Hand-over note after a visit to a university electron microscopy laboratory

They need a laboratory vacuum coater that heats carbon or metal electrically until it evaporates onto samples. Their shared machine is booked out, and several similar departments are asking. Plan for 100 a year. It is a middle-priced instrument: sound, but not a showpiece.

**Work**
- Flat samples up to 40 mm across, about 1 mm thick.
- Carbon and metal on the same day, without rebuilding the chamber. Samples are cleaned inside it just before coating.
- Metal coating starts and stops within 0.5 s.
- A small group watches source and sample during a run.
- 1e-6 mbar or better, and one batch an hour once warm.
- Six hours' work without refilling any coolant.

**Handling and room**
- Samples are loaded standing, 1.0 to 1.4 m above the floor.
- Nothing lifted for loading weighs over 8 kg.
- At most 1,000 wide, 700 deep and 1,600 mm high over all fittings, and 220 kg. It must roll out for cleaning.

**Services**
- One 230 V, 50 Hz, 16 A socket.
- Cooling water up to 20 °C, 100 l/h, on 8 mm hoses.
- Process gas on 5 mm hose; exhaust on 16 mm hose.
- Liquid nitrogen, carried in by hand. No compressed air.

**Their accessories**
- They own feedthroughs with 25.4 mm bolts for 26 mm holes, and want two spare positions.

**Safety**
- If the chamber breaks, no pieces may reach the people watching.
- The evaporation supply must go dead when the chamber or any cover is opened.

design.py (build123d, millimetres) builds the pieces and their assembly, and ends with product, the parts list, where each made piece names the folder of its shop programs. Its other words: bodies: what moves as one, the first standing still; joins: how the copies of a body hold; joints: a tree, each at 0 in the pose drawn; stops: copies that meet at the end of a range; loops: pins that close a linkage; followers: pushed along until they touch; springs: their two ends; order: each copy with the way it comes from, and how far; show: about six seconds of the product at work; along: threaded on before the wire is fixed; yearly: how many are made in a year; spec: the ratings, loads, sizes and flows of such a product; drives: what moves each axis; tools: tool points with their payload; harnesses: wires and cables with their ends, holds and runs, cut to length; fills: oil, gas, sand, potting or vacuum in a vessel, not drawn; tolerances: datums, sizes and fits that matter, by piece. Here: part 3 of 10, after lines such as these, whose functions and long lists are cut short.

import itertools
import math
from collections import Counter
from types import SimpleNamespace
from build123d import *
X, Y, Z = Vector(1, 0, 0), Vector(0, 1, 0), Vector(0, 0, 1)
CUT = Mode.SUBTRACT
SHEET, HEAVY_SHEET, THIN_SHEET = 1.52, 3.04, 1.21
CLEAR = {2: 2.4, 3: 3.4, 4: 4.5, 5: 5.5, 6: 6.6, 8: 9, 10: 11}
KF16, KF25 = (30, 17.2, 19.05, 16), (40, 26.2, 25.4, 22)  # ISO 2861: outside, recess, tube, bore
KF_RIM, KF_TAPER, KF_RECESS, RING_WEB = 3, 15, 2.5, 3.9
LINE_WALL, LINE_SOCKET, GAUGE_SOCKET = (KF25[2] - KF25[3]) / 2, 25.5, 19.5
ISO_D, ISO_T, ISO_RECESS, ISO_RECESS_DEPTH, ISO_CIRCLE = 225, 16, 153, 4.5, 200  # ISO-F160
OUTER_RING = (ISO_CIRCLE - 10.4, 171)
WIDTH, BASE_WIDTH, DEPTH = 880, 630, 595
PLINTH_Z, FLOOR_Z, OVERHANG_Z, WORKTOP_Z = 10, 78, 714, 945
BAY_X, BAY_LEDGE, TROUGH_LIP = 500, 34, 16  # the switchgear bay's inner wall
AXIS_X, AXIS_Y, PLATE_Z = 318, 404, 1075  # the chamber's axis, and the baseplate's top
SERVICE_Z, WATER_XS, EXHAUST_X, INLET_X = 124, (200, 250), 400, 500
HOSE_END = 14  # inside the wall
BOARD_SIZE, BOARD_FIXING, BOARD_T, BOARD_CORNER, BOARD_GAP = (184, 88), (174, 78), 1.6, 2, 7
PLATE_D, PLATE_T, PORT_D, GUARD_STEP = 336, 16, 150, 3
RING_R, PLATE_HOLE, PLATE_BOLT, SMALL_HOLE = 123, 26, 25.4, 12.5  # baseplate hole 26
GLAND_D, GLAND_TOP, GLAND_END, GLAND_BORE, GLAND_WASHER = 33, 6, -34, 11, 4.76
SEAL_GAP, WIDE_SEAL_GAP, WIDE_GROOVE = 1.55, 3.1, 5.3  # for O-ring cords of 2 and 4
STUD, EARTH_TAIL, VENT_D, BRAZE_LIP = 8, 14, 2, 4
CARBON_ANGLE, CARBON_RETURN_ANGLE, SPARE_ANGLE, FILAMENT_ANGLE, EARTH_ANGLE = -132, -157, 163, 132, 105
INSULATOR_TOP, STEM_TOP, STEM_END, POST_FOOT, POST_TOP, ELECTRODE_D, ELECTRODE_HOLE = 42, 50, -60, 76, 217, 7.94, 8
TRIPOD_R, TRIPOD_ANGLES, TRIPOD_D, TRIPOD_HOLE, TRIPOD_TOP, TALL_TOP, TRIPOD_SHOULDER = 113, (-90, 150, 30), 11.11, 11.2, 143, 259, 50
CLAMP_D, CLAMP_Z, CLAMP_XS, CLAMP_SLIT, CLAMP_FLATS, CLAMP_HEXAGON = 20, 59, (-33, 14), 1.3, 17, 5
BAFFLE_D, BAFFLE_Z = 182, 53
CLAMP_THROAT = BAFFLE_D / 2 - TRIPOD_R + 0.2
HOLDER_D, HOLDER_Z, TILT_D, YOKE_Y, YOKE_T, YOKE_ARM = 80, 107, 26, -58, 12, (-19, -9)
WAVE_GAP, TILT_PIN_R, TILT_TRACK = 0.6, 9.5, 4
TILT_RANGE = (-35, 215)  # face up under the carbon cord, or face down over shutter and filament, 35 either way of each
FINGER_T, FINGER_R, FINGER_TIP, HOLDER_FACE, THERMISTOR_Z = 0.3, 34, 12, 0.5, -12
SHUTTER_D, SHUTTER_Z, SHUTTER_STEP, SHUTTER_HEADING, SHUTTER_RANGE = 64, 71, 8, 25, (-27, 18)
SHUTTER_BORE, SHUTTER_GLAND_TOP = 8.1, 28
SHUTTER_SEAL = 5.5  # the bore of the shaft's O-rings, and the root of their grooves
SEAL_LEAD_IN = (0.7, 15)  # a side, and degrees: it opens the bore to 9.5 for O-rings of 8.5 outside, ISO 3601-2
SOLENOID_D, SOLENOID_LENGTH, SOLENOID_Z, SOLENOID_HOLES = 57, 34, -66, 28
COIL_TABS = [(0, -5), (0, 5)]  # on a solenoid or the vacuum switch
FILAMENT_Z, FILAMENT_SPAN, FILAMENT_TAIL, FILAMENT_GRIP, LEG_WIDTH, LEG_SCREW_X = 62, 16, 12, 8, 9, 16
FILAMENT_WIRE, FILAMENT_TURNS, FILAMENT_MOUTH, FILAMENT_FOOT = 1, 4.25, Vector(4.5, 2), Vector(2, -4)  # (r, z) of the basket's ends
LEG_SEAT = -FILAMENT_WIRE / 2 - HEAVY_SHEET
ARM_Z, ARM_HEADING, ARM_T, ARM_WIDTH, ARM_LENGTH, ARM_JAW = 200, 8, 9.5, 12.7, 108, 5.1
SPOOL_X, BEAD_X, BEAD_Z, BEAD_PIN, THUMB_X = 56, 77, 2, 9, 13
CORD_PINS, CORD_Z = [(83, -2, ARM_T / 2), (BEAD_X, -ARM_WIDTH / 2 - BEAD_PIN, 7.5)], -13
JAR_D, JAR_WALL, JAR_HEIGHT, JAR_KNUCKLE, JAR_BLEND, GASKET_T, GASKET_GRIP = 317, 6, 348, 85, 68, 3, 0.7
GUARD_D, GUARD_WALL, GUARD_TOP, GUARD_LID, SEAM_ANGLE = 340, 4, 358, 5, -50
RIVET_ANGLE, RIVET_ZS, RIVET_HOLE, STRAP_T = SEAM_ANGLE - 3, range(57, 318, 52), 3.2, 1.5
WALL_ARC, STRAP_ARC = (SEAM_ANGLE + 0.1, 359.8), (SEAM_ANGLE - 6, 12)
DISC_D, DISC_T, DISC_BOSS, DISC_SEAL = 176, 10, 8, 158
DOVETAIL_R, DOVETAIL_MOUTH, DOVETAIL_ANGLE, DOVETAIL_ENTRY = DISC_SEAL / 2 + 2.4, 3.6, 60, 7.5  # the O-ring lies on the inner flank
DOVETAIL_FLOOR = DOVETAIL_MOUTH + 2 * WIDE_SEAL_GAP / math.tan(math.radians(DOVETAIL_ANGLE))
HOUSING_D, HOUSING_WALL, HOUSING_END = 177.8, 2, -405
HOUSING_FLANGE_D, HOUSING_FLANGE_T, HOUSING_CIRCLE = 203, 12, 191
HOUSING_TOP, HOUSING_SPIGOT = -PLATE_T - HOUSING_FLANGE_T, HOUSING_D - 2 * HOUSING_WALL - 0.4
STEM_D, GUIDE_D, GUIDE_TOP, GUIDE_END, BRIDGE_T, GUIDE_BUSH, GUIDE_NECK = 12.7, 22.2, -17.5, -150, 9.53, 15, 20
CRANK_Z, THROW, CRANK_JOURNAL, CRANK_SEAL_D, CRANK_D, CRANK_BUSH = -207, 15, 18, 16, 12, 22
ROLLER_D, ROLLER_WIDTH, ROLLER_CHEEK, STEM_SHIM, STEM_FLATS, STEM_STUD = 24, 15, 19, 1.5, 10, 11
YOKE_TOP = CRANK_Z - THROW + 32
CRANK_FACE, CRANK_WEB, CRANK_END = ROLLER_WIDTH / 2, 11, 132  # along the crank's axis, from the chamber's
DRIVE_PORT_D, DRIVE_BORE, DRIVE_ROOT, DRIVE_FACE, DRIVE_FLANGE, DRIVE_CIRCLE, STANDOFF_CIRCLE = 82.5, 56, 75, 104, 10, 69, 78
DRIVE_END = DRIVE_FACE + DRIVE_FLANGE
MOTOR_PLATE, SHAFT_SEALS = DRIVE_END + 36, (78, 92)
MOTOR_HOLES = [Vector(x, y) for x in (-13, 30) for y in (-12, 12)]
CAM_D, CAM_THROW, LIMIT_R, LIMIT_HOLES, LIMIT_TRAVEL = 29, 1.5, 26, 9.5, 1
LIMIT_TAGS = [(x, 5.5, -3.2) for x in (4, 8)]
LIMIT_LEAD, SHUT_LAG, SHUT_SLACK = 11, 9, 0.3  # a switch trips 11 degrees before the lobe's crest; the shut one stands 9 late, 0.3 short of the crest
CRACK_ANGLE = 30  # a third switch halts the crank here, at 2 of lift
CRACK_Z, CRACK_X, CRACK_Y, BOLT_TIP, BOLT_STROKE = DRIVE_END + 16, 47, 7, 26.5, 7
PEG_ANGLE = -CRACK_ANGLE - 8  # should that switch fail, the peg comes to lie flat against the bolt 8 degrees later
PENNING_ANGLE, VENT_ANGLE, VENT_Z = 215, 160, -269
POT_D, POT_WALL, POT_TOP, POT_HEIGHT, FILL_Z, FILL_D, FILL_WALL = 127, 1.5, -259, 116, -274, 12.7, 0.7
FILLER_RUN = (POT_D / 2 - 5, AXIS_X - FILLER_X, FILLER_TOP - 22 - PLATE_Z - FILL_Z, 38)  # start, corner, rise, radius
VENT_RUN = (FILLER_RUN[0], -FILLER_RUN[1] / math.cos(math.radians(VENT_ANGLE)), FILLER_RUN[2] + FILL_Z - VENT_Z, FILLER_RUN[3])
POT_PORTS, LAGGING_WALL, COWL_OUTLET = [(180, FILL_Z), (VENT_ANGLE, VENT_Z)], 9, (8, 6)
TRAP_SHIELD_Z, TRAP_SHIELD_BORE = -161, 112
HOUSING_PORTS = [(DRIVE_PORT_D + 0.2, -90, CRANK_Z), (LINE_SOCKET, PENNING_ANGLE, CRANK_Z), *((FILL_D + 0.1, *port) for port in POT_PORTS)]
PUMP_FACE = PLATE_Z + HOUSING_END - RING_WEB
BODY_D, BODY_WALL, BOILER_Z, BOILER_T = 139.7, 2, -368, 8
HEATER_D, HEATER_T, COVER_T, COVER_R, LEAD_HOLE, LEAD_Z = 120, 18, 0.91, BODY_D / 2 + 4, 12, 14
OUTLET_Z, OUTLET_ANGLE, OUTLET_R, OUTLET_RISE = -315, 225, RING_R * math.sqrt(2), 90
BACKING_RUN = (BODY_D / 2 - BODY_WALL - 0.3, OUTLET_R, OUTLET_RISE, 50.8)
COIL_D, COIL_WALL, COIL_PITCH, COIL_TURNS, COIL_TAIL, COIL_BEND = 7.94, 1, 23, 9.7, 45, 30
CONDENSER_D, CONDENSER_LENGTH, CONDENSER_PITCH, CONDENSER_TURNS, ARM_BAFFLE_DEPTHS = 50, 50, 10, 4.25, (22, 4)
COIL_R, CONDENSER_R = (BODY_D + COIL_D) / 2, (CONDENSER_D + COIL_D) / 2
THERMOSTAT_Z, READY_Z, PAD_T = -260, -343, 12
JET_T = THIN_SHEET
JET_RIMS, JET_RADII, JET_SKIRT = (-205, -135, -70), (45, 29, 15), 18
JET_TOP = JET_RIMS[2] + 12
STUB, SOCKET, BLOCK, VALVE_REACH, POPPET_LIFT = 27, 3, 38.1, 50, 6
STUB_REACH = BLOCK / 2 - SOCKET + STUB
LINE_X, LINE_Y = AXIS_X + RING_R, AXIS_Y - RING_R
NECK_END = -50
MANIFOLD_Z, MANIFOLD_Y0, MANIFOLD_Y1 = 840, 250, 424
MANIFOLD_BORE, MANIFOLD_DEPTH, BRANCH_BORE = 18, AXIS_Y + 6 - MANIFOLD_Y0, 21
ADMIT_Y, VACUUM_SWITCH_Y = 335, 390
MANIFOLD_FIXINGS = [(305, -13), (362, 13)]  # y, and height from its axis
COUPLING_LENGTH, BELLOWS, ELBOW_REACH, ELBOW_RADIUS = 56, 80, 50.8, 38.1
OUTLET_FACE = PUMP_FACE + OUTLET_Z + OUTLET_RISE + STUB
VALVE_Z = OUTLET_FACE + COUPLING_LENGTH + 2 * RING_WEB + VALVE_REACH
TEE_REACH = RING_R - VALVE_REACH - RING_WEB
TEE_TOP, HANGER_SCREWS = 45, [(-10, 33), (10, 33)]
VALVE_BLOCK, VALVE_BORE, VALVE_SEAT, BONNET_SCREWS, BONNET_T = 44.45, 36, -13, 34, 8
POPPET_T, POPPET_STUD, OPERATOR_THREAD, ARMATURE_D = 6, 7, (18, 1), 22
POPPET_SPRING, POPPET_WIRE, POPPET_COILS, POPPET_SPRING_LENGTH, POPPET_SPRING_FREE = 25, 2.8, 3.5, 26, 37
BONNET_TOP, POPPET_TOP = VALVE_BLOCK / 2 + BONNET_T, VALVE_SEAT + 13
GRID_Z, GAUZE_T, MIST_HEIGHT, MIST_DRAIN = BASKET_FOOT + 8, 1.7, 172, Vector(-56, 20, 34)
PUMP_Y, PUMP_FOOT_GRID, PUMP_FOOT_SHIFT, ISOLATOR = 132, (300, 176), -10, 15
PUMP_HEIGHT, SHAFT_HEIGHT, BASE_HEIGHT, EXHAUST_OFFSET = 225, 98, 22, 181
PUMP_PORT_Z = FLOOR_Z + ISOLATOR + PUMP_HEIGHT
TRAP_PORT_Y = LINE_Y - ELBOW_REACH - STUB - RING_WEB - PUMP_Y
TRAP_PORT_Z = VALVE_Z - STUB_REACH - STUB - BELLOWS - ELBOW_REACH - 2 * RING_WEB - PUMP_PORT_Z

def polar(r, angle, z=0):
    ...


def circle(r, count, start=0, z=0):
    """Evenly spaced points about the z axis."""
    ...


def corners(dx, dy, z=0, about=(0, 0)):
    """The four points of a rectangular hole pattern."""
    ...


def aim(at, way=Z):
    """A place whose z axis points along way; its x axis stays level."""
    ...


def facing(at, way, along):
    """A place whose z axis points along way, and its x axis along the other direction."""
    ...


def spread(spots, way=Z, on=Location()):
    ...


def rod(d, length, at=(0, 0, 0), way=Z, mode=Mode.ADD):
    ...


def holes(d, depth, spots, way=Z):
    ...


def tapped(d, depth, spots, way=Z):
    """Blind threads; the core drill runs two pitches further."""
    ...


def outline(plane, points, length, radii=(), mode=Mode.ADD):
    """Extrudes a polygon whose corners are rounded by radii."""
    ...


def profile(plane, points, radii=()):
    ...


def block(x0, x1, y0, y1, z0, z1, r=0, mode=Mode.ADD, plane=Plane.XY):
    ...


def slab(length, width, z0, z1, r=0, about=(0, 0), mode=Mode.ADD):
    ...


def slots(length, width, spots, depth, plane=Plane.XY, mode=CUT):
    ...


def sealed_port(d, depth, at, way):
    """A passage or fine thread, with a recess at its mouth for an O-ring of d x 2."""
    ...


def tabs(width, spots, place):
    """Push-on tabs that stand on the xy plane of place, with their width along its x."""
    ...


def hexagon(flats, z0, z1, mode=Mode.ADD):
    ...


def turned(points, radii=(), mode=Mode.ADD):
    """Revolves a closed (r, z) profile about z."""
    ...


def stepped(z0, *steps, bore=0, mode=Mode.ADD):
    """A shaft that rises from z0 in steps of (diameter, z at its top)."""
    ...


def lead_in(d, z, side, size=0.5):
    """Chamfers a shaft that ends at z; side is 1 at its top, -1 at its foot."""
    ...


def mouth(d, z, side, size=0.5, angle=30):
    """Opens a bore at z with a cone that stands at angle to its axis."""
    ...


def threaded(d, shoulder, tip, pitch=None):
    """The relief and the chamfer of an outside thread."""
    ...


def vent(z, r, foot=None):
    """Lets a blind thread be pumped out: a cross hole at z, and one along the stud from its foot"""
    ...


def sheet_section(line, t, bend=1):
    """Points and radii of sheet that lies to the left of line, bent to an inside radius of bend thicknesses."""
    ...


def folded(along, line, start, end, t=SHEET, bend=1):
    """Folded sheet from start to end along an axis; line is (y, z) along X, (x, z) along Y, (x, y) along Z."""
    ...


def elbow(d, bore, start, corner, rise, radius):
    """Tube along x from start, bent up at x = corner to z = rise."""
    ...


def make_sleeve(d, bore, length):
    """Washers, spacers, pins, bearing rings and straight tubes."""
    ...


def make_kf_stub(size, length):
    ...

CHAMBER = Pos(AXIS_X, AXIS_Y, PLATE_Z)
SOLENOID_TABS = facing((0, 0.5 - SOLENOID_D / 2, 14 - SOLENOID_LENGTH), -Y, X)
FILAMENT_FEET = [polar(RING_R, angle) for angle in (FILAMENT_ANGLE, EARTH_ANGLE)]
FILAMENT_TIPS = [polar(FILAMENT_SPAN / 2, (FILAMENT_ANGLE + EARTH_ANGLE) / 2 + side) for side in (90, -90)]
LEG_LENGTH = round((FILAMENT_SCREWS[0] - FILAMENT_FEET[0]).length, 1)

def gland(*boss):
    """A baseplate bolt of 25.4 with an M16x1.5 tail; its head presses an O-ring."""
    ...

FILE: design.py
def make_baffle_clamp():
    with BuildPart() as piece:
        rod(CLAMP_D, CLAMP_XS[1] - CLAMP_XS[0] - CLAMP_HEXAGON, (CLAMP_XS[0], 0, CLAMP_Z), X)
        with BuildSketch(Plane((CLAMP_XS[1], 0, CLAMP_Z), Y, X)):
            RegularPolygon(CLAMP_FLATS / 2, 6, major_radius=False)
        extrude(amount=-CLAMP_HEXAGON)
        block(-9, 9, -9, 9, 0, TRIPOD_SHOULDER, mode=CUT)
        block(-40, CLAMP_THROAT, -12, 12, BAFFLE_Z, BAFFLE_Z + CLAMP_SLIT, mode=CUT)
        rod(TRIPOD_HOLE, 80, mode=CUT)
        holes(4, CLAMP_XS[1], [(0, 0, CLAMP_Z)], X)  # M4
    return piece.part


def make_tilt_housing():
    length = TRIPOD_R + 17 + YOKE_Y
    with BuildPart() as piece:
        stepped(-length, (TILT_D, 0), (8, YOKE_T + WAVE_GAP))
        chamfer(piece.edges().sort_by(Axis.Z)[0], 1.5)
        stepped(-length, (11, 4 - length), (6, 17 - length), mode=CUT)  # M6
        rod(TRIPOD_HOLE, TILT_D, (0, -TILT_D / 2, 17 - length), Y, CUT)
        tapped(5, 8, [(0, 0, YOKE_T + WAVE_GAP)], -Z)
        holes(3, 7, [(0, TILT_PIN_R, 0)], -Z)
        tapped(4, 7, [(0, -TILT_D / 2, THERMISTOR_Z)], Y)
    return piece.part


def make_holder_yoke():
    with BuildPart() as piece:
        outline(Plane.XZ.offset(-YOKE_Y - YOKE_T), [(-16, -44), (16, -44), (16, 18), (-16, 18)], YOKE_T, [3, 3, 15, 15])
        rod(8.1, YOKE_T, (0, YOKE_Y, 0), Y, CUT)
        with BuildSketch(Plane.XZ.offset(-YOKE_Y)):
            with BuildLine(mode=Mode.PRIVATE):
                track = CenterArc((0, 0), TILT_PIN_R, 91 + TILT_RANGE[0], TILT_RANGE[1] - TILT_RANGE[0] - 2)
            SlotArc(track, 3.35)
        extrude(amount=-TILT_TRACK, mode=CUT)
    return piece.part


def make_holder_arm():
    with BuildPart() as piece:
        outline(Plane.XY.offset(YOKE_ARM[0]), [(-8, YOKE_Y + YOKE_T), (8, YOKE_Y + YOKE_T), (8, 9), (-8, 9)], YOKE_ARM[1] - YOKE_ARM[0], [0, 0, 6, 6])
        rod(8.1, 30, way=-Z, mode=CUT)
    return piece.part


def make_work_holder():
    with BuildPart() as piece:
        stepped(YOKE_ARM[0] - WAVE_GAP, (8, YOKE_ARM[1]), (15, HOLDER_FACE - 3), (HOLDER_D, HOLDER_FACE))
        tapped(5, 8, [(0, 0, YOKE_ARM[0] - WAVE_GAP)])
        holes(3, 3, circle(FINGER_R, 2, 90, HOLDER_FACE), -Z)  # M3
    return piece.part


def make_specimen_clip():
    """A leaf that presses a specimen 1 thick onto the holder with 1.3 N"""
    line = [(FINGER_TIP - 4, 1.2), (FINGER_TIP, -0.3), (FINGER_R - 12, 1.4), (FINGER_R - 5, 0), (FINGER_R + 4, 0)]
    with BuildPart() as piece:
        folded("Y", line, -3.5, 3.5, FINGER_T, 5)
        holes(CLEAR[3], FINGER_T, [(FINGER_R, 0)])
    return piece.part


def make_thermistor():
    with BuildPart() as piece:
        stepped(-5, (4, 7))
        hexagon(7, 0, 4)
    return piece.part


def make_shutter_gland():
    with BuildPart() as piece:
        gland((8, GLAND_TOP), (8, SHUTTER_GLAND_TOP), (0, SHUTTER_GLAND_TOP))
        stepped(GLAND_END, (SHUTTER_BORE, SHUTTER_GLAND_TOP), mode=CUT)
        for z, side in ((SHUTTER_GLAND_TOP, 1), (GLAND_END, -1)):
            mouth(SHUTTER_BORE, z, side, *SEAL_LEAD_IN)  # its edges are polished round
    return piece.part


def make_shutter_shaft():
    with BuildPart() as piece:
        stepped(GLAND_END - 13, (8, -21.1), (SHUTTER_SEAL, -18.9), (8, -11.1), (SHUTTER_SEAL, -8.9), (8, 29), (12.7, SHUTTER_Z))
        lead_in(8, GLAND_END - 13, -1)
        block(3.5, 5, -4, 4, GLAND_END - 13, GLAND_END - 2, mode=CUT)
        tapped(4, 8, [(0, 0, SHUTTER_Z)], -Z)
    return piece.part


def make_shutter_thrust_washer():
    return make_sleeve(14, 8.2, 1)


def make_shutter():
    with BuildPart() as piece:
        folded("Y", [(0, 0), (72, 0), (72 + SHUTTER_STEP, SHUTTER_STEP), (RING_R, SHUTTER_STEP)], -7, 7, THIN_SHEET)
        rod(14, THIN_SHEET)
        rod(SHUTTER_D, THIN_SHEET, (RING_R, 0, SHUTTER_STEP))
        rod(CLEAR[4], THIN_SHEET, mode=CUT)
    return piece.part


def make_shutter_coupling():
    with BuildPart() as piece:
        stepped(-25, (17.4, 0))
        stepped(-25, (6.1, -13.5), (8.1, 0), mode=CUT)
        holes(4, 9, [(0, 0, -7), (0, 0, -20)], X)  # M4
    return piece.part


def make_solenoid_bracket():
    with BuildPart() as piece:
        folded("Y", [(-19, SOLENOID_Z), (32, SOLENOID_Z), (32, -PLATE_T), (-17, -PLATE_T)], -19, 19, HEAVY_SHEET)
        stepped(SOLENOID_Z, (18, GLAND_END), (16.5, 0), mode=CUT)
        holes(CLEAR[3], HEAVY_SHEET, circle(SOLENOID_HOLES / 2, 2, 90, SOLENOID_Z))
        holes(6, 40, [(0, 0, GLAND_END - z) for z in (7.2, 20.2)], X)  # a key reaches the coupling
    return piece.part


def make_rotary_solenoid():
    with BuildPart() as piece:
        turned([(0, -SOLENOID_LENGTH), (SOLENOID_D / 2, -SOLENOID_LENGTH), (SOLENOID_D / 2, 0), (0, 0)], [0, 3])
        rod(6.1, 22, way=-Z, mode=CUT)
        holes(3, 6, circle(SOLENOID_HOLES / 2, 2, 90), -Z)
        tabs(4.8, COIL_TABS, SOLENOID_TABS)
    return piece.part


def make_arm_clamp():
    with BuildPart() as piece:
        block(-9, 24, -11, 9, -9, 9, 4)
        block(7, 24, -11, 9, -ARM_JAW / 2, ARM_JAW / 2, mode=CUT)
        rod(ELECTRODE_HOLE, 18, (0, 0, -9), mode=CUT)
        holes(5, 11, [(0, 0, 0)], -Y)  # M5
        holes(5, 9, [(THUMB_X, 0, 0)], -Z)  # M5
        holes(CLEAR[5], 9, [(THUMB_X, 0, 0)])
    return piece.part


def make_source_arm():
    with BuildPart() as piece:
        side = [(7.2, 2.5), (38, 2.5), (42, ARM_T / 2), (ARM_LENGTH, ARM_T / 2)]
        outline(Plane.XZ.offset(-ARM_WIDTH / 2), [(x, -z) for x, z in side] + side[::-1], ARM_WIDTH)
        holes(CLEAR[5], ARM_T, [(THUMB_X, 0, -ARM_T / 2)])
        holes(3, ARM_T, [(SPOOL_X, 0, ARM_T / 2), CORD_PINS[0]], -Z)  # M3
        holes(CLEAR[3], ARM_WIDTH, [(BEAD_X, ARM_WIDTH / 2, BEAD_Z)], -Y)
        tapped(5, 9, [(ARM_LENGTH, 0, 0)], -X)
    return piece.part


def make_stud_knob(d, high, thread, length):
    """A turned head on a threaded shank."""
    with BuildPart() as piece:
        stepped(-length, (thread, 0), (d, high))
        threaded(thread, 0, -length)
        lead_in(d, high, 1, 0.8)
    return piece.part


def make_arm_clamp_screw():
    return make_stud_knob(17, 5, 5, 8)


def make_thumb_screw():
    return make_stud_knob(7.9, 13, 5, 18)


def make_arm_knob():
    return make_stud_knob(11, 18, 5, 7.5)


def make_cord_pin():
    return make_stud_knob(7.9, 8, 3, 24)


def make_cord_spool():
    return make_sleeve(28, CLEAR[3], 14)


def make_source_insulator():
    with BuildPart() as piece:
        turned([(0, 16), (7, 16), (7, 0), (0, 0)], [0, 2])
        block(-7, 7, CORD_PINS[1][2] - BEAD_Z, 7, BEAD_PIN - 4.5, BEAD_PIN + 4.5, mode=CUT)
        rod(3, 14, (0, -7, BEAD_PIN), Y, CUT)  # M3
        tapped(3, 4.5, [(0, 0, 0)])
    return piece.part


def make_carbon_cord():
    first, second = (Vector(x, y) for x, y, _ in CORD_PINS)
    with BuildPart() as piece:
        rod(1.5, (second - first).length, first, second - first)
        for spot in (first, second):
            rod(6, 3, spot - Z * 1.5)
        holes(3, 3, [first - Z * 1.5, second - Z * 1.5])
    return piece.part


def make_leg_clamp():
    with BuildPart() as piece:
        block(-11, 22, -8, 8, -9, 6, 4)
        block(9, 22, -8, 8, LEG_SEAT, 6, mode=CUT)
        rod(11.1, 15, (0, 0, -9), mode=CUT)
        holes(4, 11, [(0, 0, 0)], -X)  # M4
        holes(4, 15, [(LEG_SCREW_X, 0, -9)])  # M4
    return piece.part


def make_filament_leg():
    """A copper bar of 27 mm2, 9 K/W; the head of an M3 screw clamps the filament's tail on it."""
    with BuildPart() as piece:
        slots(LEG_LENGTH - LEG_SCREW_X + LEG_WIDTH, LEG_WIDTH, [((LEG_LENGTH + LEG_SCREW_X) / 2, 0)], HEAVY_SHEET, mode=Mode.ADD)
        holes(CLEAR[4], HEAVY_SHEET, [(LEG_SCREW_X, 0)])
        holes(3, HEAVY_SHEET, [(LEG_LENGTH, 0)])  # M3
    return piece.part


def make_filament():
    """A conical basket of wire, whose tails lie on the legs."""
    ways = [(foot - tip).normalized() for foot, tip in zip(FILAMENT_FEET, FILAMENT_TIPS)]
    (first, start), (last, end) = ((tip + way * FILAMENT_TAIL, tip + way * 3) for tip, way in zip(FILAMENT_TIPS, ways))
    steps, heading = round(8 * FILAMENT_TURNS), (FILAMENT_ANGLE + EARTH_ANGLE) / 2 + 135
    cone = [FILAMENT_MOUTH + (FILAMENT_FOOT - FILAMENT_MOUTH) * k / steps for k in range(steps + 1)]
    turns = [polar(spot.X, heading + 45 * k, spot.Y) for k, spot in enumerate(cone)]
    with BuildPart() as piece:
        with BuildLine():
            Line(first, start)
            Spline(start, *turns, FILAMENT_TIPS[1] * 0.75 - Z * 3, end, tangents=(-ways[0], ways[1]))
            Line(end, last)
        with BuildSketch(Plane(first, z_dir=-ways[0])):
            Circle(FILAMENT_WIRE / 2)
        sweep()
    return piece.part


def jar_outline(depth):
    """(r, z) so deep under the outside: foot, shoulder, middle of the knuckle, its end, middle of the crown, top."""
    r = JAR_D / 2
    crown = JAR_KNUCKLE + (r - JAR_KNUCKLE) / math.cos(math.radians(JAR_BLEND))
    centre = Vector(0, JAR_HEIGHT - crown)
    knuckle = centre + polar(crown - JAR_KNUCKLE, JAR_BLEND)
    spots = [*(knuckle + polar(JAR_KNUCKLE - depth, JAR_BLEND * k / 2) for k in range(3)), *(centre + polar(crown - depth, angle) for angle in (45 + JAR_BLEND / 2, 90))]
    return [(r - depth, 0), *((spot.X, spot.Y) for spot in spots)]


def make_bell_jar():
    outside, inside = jar_outline(0), jar_outline(JAR_WALL)
    with BuildPart() as piece:
        with BuildSketch(Plane.XZ):
            with BuildLine():
                for spots in (outside, inside):
                    Line(*spots[:2])
                    ThreePointArc(*spots[1:4])
                    ThreePointArc(*spots[3:])
                for end in (0, -1):
                    Line(outside[end], inside[end])
            make_face()
        revolve(axis=Axis.Z)
    return piece.part


def make_jar_gasket():
    r = JAR_D / 2
    with BuildPart() as piece:
        turned([(r - 11, 0), (r + GASKET_T, 0), (r + GASKET_T, 10), (r - GASKET_GRIP, 10), (r - GASKET_GRIP, GASKET_T), (r - 11, GASKET_T)])
    return piece.part


def rolled_strip(r, t, start, angle):
    """Sheet rolled to an inside radius r, with the seam's rivet holes."""
    section = profile(Plane.XZ.rotated((0, 0, start)), [(r, -GUARD_STEP), (r + t, -GUARD_STEP), (r + t, GUARD_TOP), (r, GUARD_TOP)])
    revolve(section, Axis.Z, angle)
    holes(RIVET_HOLE, GUARD_D, [(0, 0, z) for z in RIVET_ZS], polar(1, RIVET_ANGLE))


def make_guard_wall():
    with BuildPart() as piece:
        rolled_strip(GUARD_D / 2 - GUARD_WALL, GUARD_WALL, *WALL_ARC)
    return piece.part


def make_guard_strap():
    with BuildPart() as piece:
        rolled_strip(GUARD_D / 2, STRAP_T, *STRAP_ARC)
    return piece.part


def make_guard_lid():
    return make_sleeve(GUARD_D + 2 * STRAP_T, 0, GUARD_LID)


def make_guard_rivet():
    grip = GUARD_WALL + STRAP_T
    with BuildPart() as piece:
        turned([(0, 1.6), (1.6, 1.4), (3, 0), (1.5, 0), (1.5, -grip), (2.6, -grip), (1.5, -grip - 1.4), (0, -grip - 1.6)])
    return piece.part


# ---------------------------------------------------------------- high-vacuum valve and cold trap

DRIVE = CHAMBER * aim((0, 0, CRANK_Z), -Y)
CRANK_PIN = DRIVE * aim((0, -THROW, CRANK_FACE), -Z)
MOTOR = DRIVE * Pos(0, 0, MOTOR_PLATE + HEAVY_SHEET)
LIMITS = [(-SHUT_LAG, 0, SHUT_SLACK), (180, 0, LIMIT_TRAVEL), (CRACK_ANGLE + LIMIT_LEAD, BOARD_GAP, LIMIT_TRAVEL)]  # shut, open, cracked: crank angle, spacer, travel left
LIMIT_SWITCHES = [DRIVE * Rot(0, 0, 180 + angle) * Pos(0, LIMIT_R, MOTOR_PLATE - stand) for angle, stand, _ in LIMITS]
LIMIT_PLUNGERS = [switch * aim((0, CAM_D / 2 + CAM_THROW - LIMIT_R - free, -4.2), Y) for switch, (_, _, free) in zip(LIMIT_SWITCHES, LIMITS)]
LIMIT_SCREWS = [place for switch in LIMIT_SWITCHES for place in spread(circle(LIMIT_HOLES / 2, 2, 0, -6.4), -Z, switch)]
CRACKING_LOCK = DRIVE * aim((CRACK_X, CRACK_Y, CRACK_Z), -X)
STOP_PEG = aim(polar(CRANK_D / 2 + 0.5, PEG_ANGLE, CRACK_Z), polar(1, PEG_ANGLE))
PENNING_PORT = CHAMBER * aim(polar(HOUSING_D / 2 + STUB - 4, PENNING_ANGLE, CRANK_Z), polar(1, PENNING_ANGLE))
FILLER, VENT = (CHAMBER * Pos(0, 0, z) * Rot(0, 0, angle) for angle, z in POT_PORTS)


def make_valve_disc():
    """A dovetail keeps its O-ring as it lifts; the cutter's way in vents the groove."""
    flank = [(DOVETAIL_MOUTH / 2, 0), (DOVETAIL_FLOOR / 2, WIDE_SEAL_GAP)]
    with BuildPart() as piece:
        stepped(-DISC_BOSS, (24, 0), (DISC_D, DISC_T))
        chamfer(piece.edges().sort_by(Axis.Z)[-1], 1)
        turned([(DOVETAIL_R + side * half, z) for side in (1, -1) for half, z in flank[::side]], mode=CUT)
        rod(DOVETAIL_ENTRY, WIDE_SEAL_GAP, (0, DOVETAIL_R, 0), mode=CUT)
        tapped(8, 12, [(0, 0, -DISC_BOSS)])
    return piece.part


def make_housing_flange():
    with BuildPart() as piece:
        stepped(-HOUSING_FLANGE_T - 1.5, (HOUSING_SPIGOT, -HOUSING_FLANGE_T), (HOUSING_FLANGE_D, 0), bore=PORT_D)
        stepped(-WIDE_SEAL_GAP, (DISC_SEAL + 2 * WIDE_GROOVE, 0), bore=DISC_SEAL, mode=CUT)
        holes(CLEAR[6], HOUSING_FLANGE_T, circle(HOUSING_CIRCLE / 2, 8, 22.5), -Z)
    return piece.part


def make_housing_tube():
    with BuildPart() as piece:
        stepped(HOUSING_END + ISO_T, (HOUSING_D, HOUSING_TOP), bore=HOUSING_D - 2 * HOUSING_WALL)
        for d, angle, z in HOUSING_PORTS:
            rod(d, HOUSING_D, (0, 0, z), polar(1, angle), CUT)
    return piece.part


def make_iso_flange(bore):
    """ISO-F160."""
    with BuildPart() as piece:
        stepped(-ISO_T, (ISO_D, 0), bore=bore)
        rod(ISO_RECESS, ISO_RECESS_DEPTH, way=-Z, mode=CUT)
        holes(CLEAR[10], ISO_T, circle(ISO_CIRCLE / 2, 8, 22.5), -Z)
    return piece.part


def make_trap_flange():
    with BuildPart() as piece:
        add(make_iso_flange(PORT_D))
        stepped(-ISO_T - 1.5, (HOUSING_SPIGOT, -ISO_T), bore=PORT_D)
    return piece.part


def make_pump_flange():
    return make_iso_flange(BODY_D + 0.1)


def make_pump_outer_ring():
    return make_sleeve(*OUTER_RING, RING_WEB)


def make_iso_ring():
    with BuildPart() as piece:
        stepped(-RING_WEB / 2 - 2, (ISO_RECESS - 0.3, -RING_WEB / 2), (157, RING_WEB / 2), (ISO_RECESS - 0.3, RING_WEB / 2 + 2), bore=149)
    return piece.part


def make_valve_bridge():
    with BuildPart() as piece:
        rod(PORT_D - 0.1, BRIDGE_T, way=-Z)
        slab(PORT_D, 30, -BRIDGE_T, 0, mode=Mode.INTERSECT)
        rod(GUIDE_NECK, BRIDGE_T, way=-Z, mode=CUT)
    return piece.part

def make_stem_guide():
    with BuildPart() as piece:
        stepped(GUIDE_END, (GUIDE_D, GUIDE_TOP - BRIDGE_T), (GUIDE_NECK - 0.05, GUIDE_TOP))
        stepped(GUIDE_END, (16, GUIDE_END + GUIDE_BUSH), (14, GUIDE_TOP - GUIDE_BUSH), (16, GUIDE_TOP), mode=CUT)
        mouth(16, GUIDE_TOP, 1, 0.3)
        mouth(16, GUIDE_END, -1, 0.3)
        holes(5, GUIDE_D, [(0, 0, (GUIDE_TOP + GUIDE_END) / 2)], X)  # vent
    return piece.part


def make_guide_bush(shaft=STEM_D, seat=16):
    with BuildPart() as piece:
        stepped(0, (seat + 0.04, GUIDE_BUSH), bore=shaft + 0.1)
    return piece.part


def make_crank_bush():
    """Wider than the shaft's O-rings, which pass it untouched."""
    return make_guide_bush(CRANK_JOURNAL, CRANK_BUSH)


def make_valve_stem():
    """With the valve open, a spanner holds it by its flats while the disc is unscrewed."""
    shoulder = -DISC_BOSS - STEM_SHIM
    with BuildPart() as piece:
        stepped(YOKE_TOP - STEM_STUD, (8, YOKE_TOP), (STEM_D, shoulder), (8, shoulder + STEM_STUD))
        threaded(8, YOKE_TOP, YOKE_TOP - STEM_STUD)
        threaded(8, shoulder, shoulder + STEM_STUD)
        rod(VENT_D, STEM_STUD + 5, (0, 0, shoulder + STEM_STUD), -Z, CUT)
        vent(shoulder - 4, STEM_D / 2)
        for side in (-1, 1):
            slab(STEM_D, STEM_D, shoulder - 8, shoulder, about=(0, side * (STEM_D + STEM_FLATS) / 2), mode=CUT)
    return piece.part


def make_valve_yoke():
    """The stem's thread is blind and vented at the side, so that the roller's track is whole."""
    top = YOKE_TOP - CRANK_Z + THROW
    with BuildPart() as piece:
        block(-37, 37, -21, top, -6, 6, 8)
        slots(2 * THROW + ROLLER_D + 3, ROLLER_D + 0.1, [(0, 0)], 12, Plane.XY.offset(-6))
        tapped(8, STEM_STUD + 2, [(0, top, 0)], -Y)
        holes(VENT_D, 12, [(0, top - STEM_STUD - 3, -6)])
    return piece.part


def make_roller_inner():
    """Inner ring and cheeks of a needle track roller."""
    with BuildPart() as piece:
        stepped(0, (ROLLER_CHEEK, 2), (12, ROLLER_WIDTH - 2), (ROLLER_CHEEK, ROLLER_WIDTH), bore=8)
    return piece.part


def make_roller_outer():
    with BuildPart() as piece:
        rod(ROLLER_D, ROLLER_WIDTH - 1, Z * 0.5)
        stepped(0, (ROLLER_CHEEK + 0.2, 2.1), (12.1, ROLLER_WIDTH - 2.1), (ROLLER_CHEEK + 0.2, ROLLER_WIDTH), mode=CUT)
    return piece.part


def make_drive_port():
    with BuildPart() as piece:
        stepped(DRIVE_ROOT, (DRIVE_PORT_D, DRIVE_FACE), bore=DRIVE_BORE)
        mouth(DRIVE_BORE, DRIVE_FACE, 1, 1)
        tapped(5, 11, circle(DRIVE_CIRCLE / 2, 4, 0, DRIVE_FACE), -Z)
    return piece.part


def make_drive_housing():
    nose = CRANK_FACE + CRANK_WEB + 0.3
    with BuildPart() as piece:
        stepped(nose, (34, 80), (DRIVE_BORE - 0.1, 90), (DRIVE_BORE - 4.6, 94), (DRIVE_BORE - 0.1, DRIVE_FACE), (92, DRIVE_END))
        stepped(nose, (CRANK_BUSH, nose + GUIDE_BUSH), (CRANK_SEAL_D + 0.2, DRIVE_END - 9), (22, DRIVE_END - 8), (28, DRIVE_END), mode=CUT)
        lead_in(DRIVE_BORE - 0.1, 80, -1, 1)
        mouth(CRANK_BUSH, nose, -1, 0.3)
        mouth(CRANK_SEAL_D + 0.2, nose + GUIDE_BUSH, -1, 1)  # leads the O-rings in
        mouth(28, DRIVE_END, 1, 0.3)
        holes(CLEAR[5], DRIVE_FLANGE, circle(DRIVE_CIRCLE / 2, 4, 0, DRIVE_FACE))
        holes(5, DRIVE_FLANGE, circle(STANDOFF_CIRCLE / 2, 4, 45, DRIVE_FACE))  # M5
    return piece.part


def make_crankshaft():
    web = CRANK_FACE + CRANK_WEB
    grooves = [step for z in SHAFT_SEALS for step in ((CRANK_SEAL_D, z - 1.4), (CRANK_SEAL_D + 0.2 - 2 * SEAL_GAP, z + 1.4))]
    with BuildPart() as piece:
        stepped(CRANK_FACE, (2 * THROW + ROLLER_CHEEK + 1, web), (CRANK_JOURNAL, web + GUIDE_BUSH - 0.5), *grooves, (CRANK_SEAL_D, DRIVE_END - 8), (CRANK_D, CRANK_END))
        lead_in(CRANK_JOURNAL, web + GUIDE_BUSH - 0.5, 1)
        lead_in(CRANK_D, CRANK_END, 1, 1)
        holes(8, CRANK_WEB, [(0, -THROW, CRANK_FACE)])  # M8
        block(-6, -5, -6, 6, DRIVE_END + 4, CRANK_END, mode=CUT)
    return piece.part


def make_bearing_plate():
    with BuildPart() as piece:
        rod(DRIVE_CIRCLE - 6, SHEET)
        slab(DRIVE_CIRCLE + 12, 14, 0, SHEET, 4)
        slab(14, DRIVE_CIRCLE + 12, 0, SHEET, 4)
        holes(24, SHEET, [(0, 0)])
        holes(CLEAR[5], SHEET, circle(DRIVE_CIRCLE / 2, 4))
    return piece.part


def make_valve_cam():
    """Couples motor and crank; its lobe works the three limit switches, and the cracking lock bars its peg."""
    with BuildPart() as piece:
        stepped(DRIVE_END, (17, DRIVE_END + 2), (CAM_D, MOTOR_PLATE - 2))
        rod(10, MOTOR_PLATE - DRIVE_END - 4, (0, 5 - CAM_D / 2 - CAM_THROW, DRIVE_END + 2))
        stepped(DRIVE_END, (CRANK_D + 0.02, CRANK_END + 2), (8.02, MOTOR_PLATE), mode=CUT)
        holes(5, CAM_D, [(0, 0, DRIVE_END + 11), (0, 0, MOTOR_PLATE - 8)], -X)  # M5
        holes(6, CAM_D, [(0, 0, CRACK_Z)], polar(1, PEG_ANGLE))
    return piece.part


def make_motor_standoff():
    with BuildPart() as piece:
        hexagon(9.5, 0, MOTOR_PLATE - DRIVE_END)
        rod(5, 8, way=-Z)
        rod(5, 10, (0, 0, MOTOR_PLATE - DRIVE_END), -Z, CUT)
    return piece.part


def make_motor_plate():
    """Its flange carries the cracking lock."""
    with BuildPart() as piece:
        slab(76, 70, 0, HEAVY_SHEET, 5)
        folded("Y", [(CRACK_X, CRACK_Z - MOTOR_PLATE - 14), (CRACK_X, HEAVY_SHEET), (30, HEAVY_SHEET)], CRACK_Y - 20, CRACK_Y + 20, HEAVY_SHEET)
        holes(16.2, HEAVY_SHEET, [(CRACK_X, CRACK_Y, CRACK_Z - MOTOR_PLATE)], -X)
        holes(13, HEAVY_SHEET, [(0, 0)])
        holes(CLEAR[5], HEAVY_SHEET, circle(STANDOFF_CIRCLE / 2, 4, 45))
        holes(CLEAR[4], HEAVY_SHEET, MOTOR_HOLES)
        holes(2, HEAVY_SHEET, [(spot - Y * LIMIT_R).rotate(Axis.Z, angle) for angle, _, _ in LIMITS for spot in circle(LIMIT_HOLES / 2, 2)])  # M2
    return piece.part


def make_gearmotor():
    with BuildPart() as piece:
        block(-18, 40, -20, 20, 0, 36, 5)
        rod(31, 57, (40, 0, 18), X)
        rod(8.1, 28, mode=CUT)
        holes(4, 8, MOTOR_HOLES)
    return piece.part


def make_lock_solenoid():
    with BuildPart() as piece:
        stepped(-50, (26, 0), (16, 12))
        rod(8.1, 52, (0, 0, -40), mode=CUT)
    return piece.part


def make_limit_switch():
    with BuildPart() as piece:
        block(-10, 10, -7.5, 2.5, -6.4, 0)
        rod(3.1, 8, (0, 0, -4.2), -Y, CUT)
        for x, y, z in LIMIT_TAGS:
            block(x - 0.25, x + 0.25, 2, y, z - 1, z + 1)
        holes(CLEAR[2], 6.4, circle(LIMIT_HOLES / 2, 2), -Z)
    return piece.part


def make_limit_plunger():
    with BuildPart() as piece:
        turned([(0, 0), (1.5, 0), (1.5, 9), (0, 9)], [0, 1.2])
    return piece.part


def make_reservoir_shell():
    with BuildPart() as piece:
        stepped(POT_TOP - POT_HEIGHT, (POT_D, POT_TOP), bore=POT_D - 2 * POT_WALL)
        for angle, z in POT_PORTS:
            rod(FILL_D + 0.1, POT_D, (0, 0, z), polar(1, angle), CUT)
    return piece.part


def make_reservoir_lid():
    return make_sleeve(POT_D, 0, HEAVY_SHEET)


def make_trap_shield():
    """Overlaps the reservoir, so that no oil flies straight from the pump into the chamber."""
    return make_sleeve(HOUSING_D - 2 * HOUSING_WALL - 0.1, TRAP_SHIELD_BORE, SHEET)


def make_filler_tube():
    with BuildPart() as piece:
        elbow(FILL_D, FILL_D - 2 * FILL_WALL, *FILLER_RUN)
    return piece.part


def make_vent_tube():
    """Leads boil-off and overflow up through the worktop, behind the filler."""
    with BuildPart() as piece:
        elbow(FILL_D, FILL_D - 2 * FILL_WALL, *VENT_RUN)
    return piece.part


def make_vent_cowl():
    """Turns the plume away from the hand that pours; it spits when the trap is full."""
    with BuildPart() as piece:
        stepped(-14, (19, 16))
        stepped(-14, (FILL_D - 0.1, 0), (10, 12), mode=CUT)
        rod(COWL_OUTLET[0], 10, Z * COWL_OUTLET[1], X, CUT)
    return piece.part


def make_lagging():
    """Keeps frost off a nitrogen tube between the housing and the worktop."""
    rise = WORKTOP_Z - SHEET - PLATE_Z - VENT_Z
    with BuildPart() as piece:
        elbow(FILL_D + 2 * LAGGING_WALL, FILL_D, HOUSING_D / 2, FILLER_RUN[1], rise, FILLER_RUN[3])
    return piece.part


def make_filler_cup():
    with BuildPart() as piece:
        turned([(FILL_D / 2 - 0.05, -36), (9.5, -36), (9.5, -22), (14, -12), (14, 0), (12, 0), (12, -11), (FILL_D / 2 - 1, -20), (FILL_D / 2 - 1, -22), (FILL_D / 2 - 0.05, -22)])
    return piece.part


# ---------------------------------------------------------------- diffusion pump

DIFFUSION = Pos(AXIS_X, AXIS_Y, PUMP_FACE)
ISO_BOLTS = circle(ISO_CIRCLE / 2, 8, 22.5)
COVER_LINE = [(CLEAR[8] / 2, 0), (BODY_D / 2, 0), (COVER_R, 4), (COVER_R, 42)]
HEATER_COVER = DIFFUSION * Pos(0, 0, BOILER_Z - BOILER_T - HEATER_T - COVER_T)
BACKING_ARM = DIFFUSION * Pos(0, 0, OUTLET_Z) * Rot(0, 0, OUTLET_ANGLE)
THERMOSTAT_PADS = [DIFFUSION * aim(Z * z, way) for z, way in ((THERMOSTAT_Z, Y), (READY_Z, X))]  # cut-out, ready switch


def make_pump_body():
    with BuildPart() as piece:
        stepped(BOILER_Z - 2, (BODY_D, -ISO_RECESS_DEPTH), bore=BODY_D - 2 * BODY_WALL)
        rod(LINE_SOCKET, BODY_D, (0, 0, OUTLET_Z), polar(1, OUTLET_ANGLE), CUT)
    return piece.part


def make_boiler_base():
    with BuildPart() as piece:
        stepped(-BOILER_T - 12, (16, -BOILER_T), (BODY_D, -2), (BODY_D - 2 * BODY_WALL - 0.2, 0), (16, 12))
        tapped(6, 10, [(0, 0, 12)], -Z)
        tapped(8, 11, [(0, 0, -BOILER_T - 12)])
    return piece.part


def make_heater_cover():
    with BuildPart() as piece:
        turned(*sheet_section(COVER_LINE, COVER_T))
        rod(LEAD_HOLE, BODY_D, (0, 0, LEAD_Z), Y, CUT)
    return piece.part


def make_grommet():
    with BuildPart() as piece:
        stepped(-SHEET - 2, (LEAD_HOLE + 3, -SHEET), (LEAD_HOLE, 0), (LEAD_HOLE + 3, 2), bore=7)
    return piece.part


def make_backing_arm():
    with BuildPart() as piece:
        elbow(KF25[2], KF25[3], *BACKING_RUN)
    return piece.part


def make_condenser_sleeve():
    """Soldered between the backing arm and the coil, which cannot be wound tighter."""
    return make_sleeve(CONDENSER_D, KF25[2] + 0.1, CONDENSER_LENGTH)


def make_arm_baffle():
    """Two stand staggered in the arm's riser, and send stray fluid back to the boiler."""
    with BuildPart() as piece:
        rod(KF25[3] - 0.1, THIN_SHEET)
        split(bisect_by=Plane.YZ)
    return piece.part


COIL_CROSSING = Vector(COIL_R, 0, CONDENSER_R)  # where the tube passes from the body to the backing arm, the x axis
COIL_TOP = Rot(0, 0, 360 * COIL_TURNS) * Pos(COIL_CROSSING + Z * COIL_PITCH * COIL_TURNS)
COIL_FOOT = Rot(360 * CONDENSER_TURNS, 0, 0) * Pos(COIL_CROSSING + X * CONDENSER_PITCH * CONDENSER_TURNS)
COIL_REACH = COIL_TAIL + COIL_BEND
COIL_PORTS = [BACKING_ARM * COIL_TOP * aim((0, COIL_REACH, 18 - COIL_REACH), -Z), BACKING_ARM * COIL_FOOT * aim(Y * (18 - COIL_TAIL), -Y)]  # in, out


def make_cooling_coil():
    top, foot = Plane(COIL_TOP), Plane(COIL_FOOT)
    with BuildLine(mode=Mode.PRIVATE):
        body = Helix(COIL_PITCH, COIL_PITCH * COIL_TURNS, COIL_R, Z * CONDENSER_R)
        arm = Helix(CONDENSER_PITCH, CONDENSER_PITCH * CONDENSER_TURNS, CONDENSER_R).moved(facing(X * COIL_R, X, Z))
    with BuildLine(mode=Mode.PRIVATE) as inlet:
        FilletPolyline(*(top.from_local_coords(spot * COIL_REACH) for spot in (Y * 0, Y, Y - Z)), radius=COIL_BEND)
    outlet = Edge.make_line(foot.origin, foot.origin - foot.y_dir * COIL_TAIL)
    with BuildPart() as piece:
        for path, start, way in ((inlet.wire(), top.origin, top.y_dir), (body, COIL_CROSSING, Y), (arm, COIL_CROSSING, Y), (outlet, foot.origin, foot.y_dir)):
            with BuildSketch(Plane(start, z_dir=way)):
                Circle(COIL_D / 2)
                Circle(COIL_D / 2 - COIL_WALL, mode=CUT)
            sweep(path=path, is_frenet=path in (body, arm))
    return piece.part


def make_thermostat_pad():
    with BuildPart() as piece:
        slab(19, 12.5, BODY_D / 2 - 1, BODY_D / 2 + PAD_T)
        rod(BODY_D, 20, (0, -10, 0), Y, CUT)
        tapped(4, 7.5, [(0, 0, BODY_D / 2 + PAD_T)], -Z)
    return piece.part


def make_thermostat():
    with BuildPart() as piece:
        stepped(-6, (4, 0), (15.5, 14))
        hexagon(16, 0, 4)
        for x in (-4.5, 4.5):
            slab(0.8, 6.3, 14, 22, about=(x, 0))
    return piece.part


def make_capped_thermostat():
    """The cut-out carries mains; a shroud keeps fingers from its tabs, and takes their insulated receptacles."""
    with BuildPart() as piece:
        add(make_thermostat())
        stepped(6, (19, 28), bore=15.2)
    return piece.part


def chimney_line(stage):
    """A chimney's outside, up to the lip that carries the next; the upper ones begin with a skirt that turns the vapour downward."""
    r, rim = JET_RADII[stage], JET_RIMS[stage]
    if stage:
        below, seat = JET_RADII[stage - 1], JET_RIMS[stage - 1] + JET_T
        foot = [(below + 9, seat - 22), (below + 4, seat), (below - 6, seat)]
    else:
        wall = BODY_D / 2 - BODY_WALL - 0.5
        foot = [(wall, BOILER_Z), (wall, BOILER_Z + 18), (r + 4, BOILER_Z + 40)]
    return [*foot, (r, rim - 22), (r, rim), (r - 6, rim)]


def chimney_holes(stage):
    """(diameter, out to radius, angle, z): six vapour ports under the next skirt; in the lowest stage also the ejector and the oil's return."""
    port = 12 - 2 * stage
    ports = [(port, JET_RADII[stage] + 1, angle, JET_RIMS[stage] - port / 2 - 4) for angle in range(0, 360, 60)]
    return ports if stage else [*ports, (8, JET_RADII[0] + 4, OUTLET_ANGLE, OUTLET_Z), *((5, BODY_D / 2 - BODY_WALL, angle, BOILER_Z + 4.5) for angle in range(0, 360, 90))]


def make_chimney(stage):
    with BuildPart() as piece:
        turned(*sheet_section(chimney_line(stage), JET_T))
        for d, r, angle, z in chimney_holes(stage):
            rod(d, r, (0, 0, z), polar(1, angle), CUT)
    return piece.part


def make_jet_cap():
    r, rim = JET_RADII[2], JET_RIMS[2]
    with BuildPart() as piece:
        turned([(3.1, rim), (r + 1.5, rim), (r + 7, rim - JET_SKIRT), (r + 8.5, rim - JET_SKIRT), (r + 8.5, rim - 12), (r + 3, rim + 3), (7, JET_TOP), (3.1, JET_TOP)])
    return piece.part


# ---------------------------------------------------------------- forelines

MANIFOLD = Pos(LINE_X, 0, MANIFOLD_Z)
TEE = Pos(AXIS_X, LINE_Y, VALVE_Z)
LINE_VALVES = [Location(Plane((AXIS_X + side * RING_R, LINE_Y, VALVE_Z), side * Z, side * X)) for side in (1, -1)]  # roughing, backing
NECK_PORT = aim((LINE_X, AXIS_Y, PLATE_Z + NECK_END - STUB), -Z)
ROUGHING_PORT = aim((LINE_X, LINE_Y, VALVE_Z + VALVE_REACH + RING_WEB), -Z)
TEE_PORTS = [TEE * aim(side * X * TEE_REACH, side * X) for side in (1, -1)]
TEE_OUTLET = TEE * aim((0, 0, -STUB_REACH), -Z)
OUTLET_PORT = Pos(AXIS_X - RING_R, LINE_Y, OUTLET_FACE)
PUMP_INLET, PUMP_EXHAUST = (Pos(AXIS_X + x, PUMP_Y, PUMP_PORT_Z) for x in (0, EXHAUST_OFFSET))
MIST_OUTLET = PUMP_EXHAUST * aim((0, 14, RING_WEB + MIST_HEIGHT - 12), Y)
NOZZLE_TAILS = spread([(x, DEPTH - HOSE_END, SERVICE_Z) for x in (*WATER_XS, EXHAUST_X)], -Y)
TRAP_PORT = PUMP_INLET * aim((0, TRAP_PORT_Y, RING_WEB + TRAP_PORT_Z), Y)
PIRANI_PORTS = [MANIFOLD * aim((0, MANIFOLD_Y0 + SOCKET - STUB, 0), -Y), TEE * aim((0, -STUB_REACH, 0), -Y)]
KF25_PORTS = [PENNING_PORT, NECK_PORT, ROUGHING_PORT, *TEE_PORTS, OUTLET_PORT, OUTLET_PORT * Pos(0, 0, RING_WEB + COUPLING_LENGTH), TEE_OUTLET, TRAP_PORT, PUMP_INLET, PUMP_EXHAUST]
MID_JOINT, PAST_JOINT = Pos(0, 0, RING_WEB / 2), Pos(0, 0, RING_WEB)
KF25_CLAMPS = [port * MID_JOINT * Rot(0, 0, 90 if port is TEE_OUTLET else 0) for port in KF25_PORTS]
KF16_CLAMPS = [port * MID_JOINT for port in PIRANI_PORTS]
VALVE_PORTS = [valve * aim(way * VALVE_REACH, way) for valve in LINE_VALVES for way in (X, -Z)]
TRAP = PUMP_INLET * PAST_JOINT
MANIFOLD_SEATS = [aim((0, y, side * BLOCK / 2), side * Z) for y, side in ((ADMIT_Y, -1), (ADMIT_Y, 1), (VACUUM_SWITCH_Y, -1))]  # air, gas, switch
VACUUM_SWITCH_TABS = Pos(0, 0, 58)
GAS_VALVE = MANIFOLD * MANIFOLD_SEATS[1] * Rot(0, 0, -90)
DOWN_PIPE = PLATE_Z + NECK_END - 2 * STUB - RING_WEB - BELLOWS - (MANIFOLD_Z + BLOCK / 2 - SOCKET)
ROUGHING_PIPE = MANIFOLD_Z - STUB_REACH - BELLOWS - (VALVE_Z + VALVE_REACH + RING_WEB)
FACING_JOINT = aim((0, 0, RING_WEB), -Z)
BELLOWS_PLACES = [port * aim(-Z * STUB, -Z) for port in (NECK_PORT * FACING_JOINT, ROUGHING_PORT, TEE_OUTLET * FACING_JOINT)]


def make_port_neck():
    with BuildPart() as piece:
        turned([(KF25[3] / 2, NECK_END), (KF25[2] / 2, NECK_END), (KF25[2] / 2, 0), (GLAND_D / 2, 0), (GLAND_D / 2, 3), (13, GLAND_TOP), (KF25[3] / 2, GLAND_TOP)])
    return piece.part


def make_flange_stub():
    return make_kf_stub(KF25, STUB)


def make_long_flange_stub():
    return make_kf_stub(KF25, TEE_REACH - BLOCK / 2 + SOCKET)


def make_down_pipe():
    return make_sleeve(*KF25[2:], DOWN_PIPE)


def make_roughing_pipe():
    return make_sleeve(*KF25[2:], ROUGHING_PIPE)


def make_manifold_spacer():
    return make_sleeve(11.1, CLEAR[5], BAY_X - LINE_X - BLOCK / 2)


def make_gauge_stub():
    return make_kf_stub(KF16, STUB)


def weld_socket(socket, bore, at, way, depth=BLOCK / 2):
    """A drilled passage with a socket for its tube."""
    rod(bore, depth, at, way, CUT)
    rod(socket, SOCKET, at, way, CUT)


def make_chamber_manifold():
    half = BLOCK / 2
    with BuildPart() as piece:
        block(-half, half, MANIFOLD_Y0, MANIFOLD_Y1, -half, half)
        weld_socket(GAUGE_SOCKET, MANIFOLD_BORE, (0, MANIFOLD_Y0, 0), Y, MANIFOLD_DEPTH)
        with Locations(aim((0, MANIFOLD_Y0 + MANIFOLD_DEPTH, 0), Y)):  # the drill's point
            Cone(MANIFOLD_BORE / 2, 0, MANIFOLD_BORE / 2 / math.tan(math.radians(70)), align=(Align.CENTER, Align.CENTER, Align.MIN), mode=CUT)
        for y, side in ((AXIS_Y, 1), (LINE_Y, -1)):
            weld_socket(LINE_SOCKET, BRANCH_BORE, (0, y, side * half), -side * Z)
        for seat in map(Plane, MANIFOLD_SEATS):
            sealed_port(12, half, seat.origin, -seat.z_dir)  # M12x1
        tapped(5, 11, [(half, y, z) for y, z in MANIFOLD_FIXINGS], -X)
    return piece.part


def make_backing_manifold():
    half = BLOCK / 2
    with BuildPart() as piece:
        block(-half, half, -half, half, -half, TEE_TOP)
        for way, socket, bore in ((X, LINE_SOCKET, KF25[3]), (-X, LINE_SOCKET, KF25[3]), (-Z, LINE_SOCKET, BRANCH_BORE), (-Y, GAUGE_SOCKET, KF16[3])):
            weld_socket(socket, bore, way * half, -way)
        tapped(5, 10, [(x, -half, z) for x, z in HANGER_SCREWS], Y)
    return piece.part


def make_manifold_hanger():
    web, top = -RING_R - BLOCK / 2 - HEAVY_SHEET, PUMP_FACE - ISO_T - VALVE_Z
    with BuildPart() as piece:
        folded("X", [(-79, top), (web, top), (web, 24)], -52, 52, HEAVY_SHEET)
        holes(CLEAR[10], HEAVY_SHEET, [spot + Z * top for spot in ISO_BOLTS if spot.Y < -90], -Z)
        holes(CLEAR[5], HEAVY_SHEET, [(x, web, z) for x, z in HANGER_SCREWS], Y)
    return piece.part


def make_line_valve_body():
    """A right-angle valve: its seat's port lies along -z, the other along x."""
    half = VALVE_BLOCK / 2
    with BuildPart() as piece:
        slab(VALVE_BLOCK, VALVE_BLOCK, -half, half)
        rod(VALVE_BORE, VALVE_BLOCK, Z * VALVE_SEAT, mode=CUT)
        chamfer(piece.edges().filter_by(GeomType.CIRCLE).sort_by(Axis.Z)[-1], 0.8)
        for way in (X, -Z):
            weld_socket(LINE_SOCKET, KF25[3], way * half, -way, half)
        tapped(4, 9, corners(BONNET_SCREWS, BONNET_SCREWS, half), -Z)
    return piece.part


def make_valve_stub():
    return make_kf_stub(KF25, VALVE_REACH - VALVE_BLOCK / 2 + SOCKET)


def sealed_spigot(bore, shoulder, length):
    """Reaches down into a bore, with a groove at its middle for an O-ring cord of 2."""
    middle = shoulder - length / 2
    stepped(shoulder - length, (bore - 0.1, middle - 1.4), (bore - 2 * SEAL_GAP, middle + 1.4), (bore - 0.1, shoulder))
    lead_in(bore - 0.1, shoulder - length, -1)

def make_valve_bonnet():
    with BuildPart() as piece:
        rod(56.5, BONNET_T, Z * BONNET_TOP, -Z)
        sealed_spigot(VALVE_BORE, VALVE_BLOCK / 2, BONNET_T)
        rod(POPPET_SPRING + 1, VALVE_SEAT + POPPET_T + POPPET_SPRING_LENGTH, mode=CUT)
        sealed_port(OPERATOR_THREAD[0], BONNET_TOP, Z * BONNET_TOP, -Z)  # M18x1
        holes(CLEAR[4], BONNET_T, corners(BONNET_SCREWS, BONNET_SCREWS, BONNET_TOP), -Z)
    return piece.part
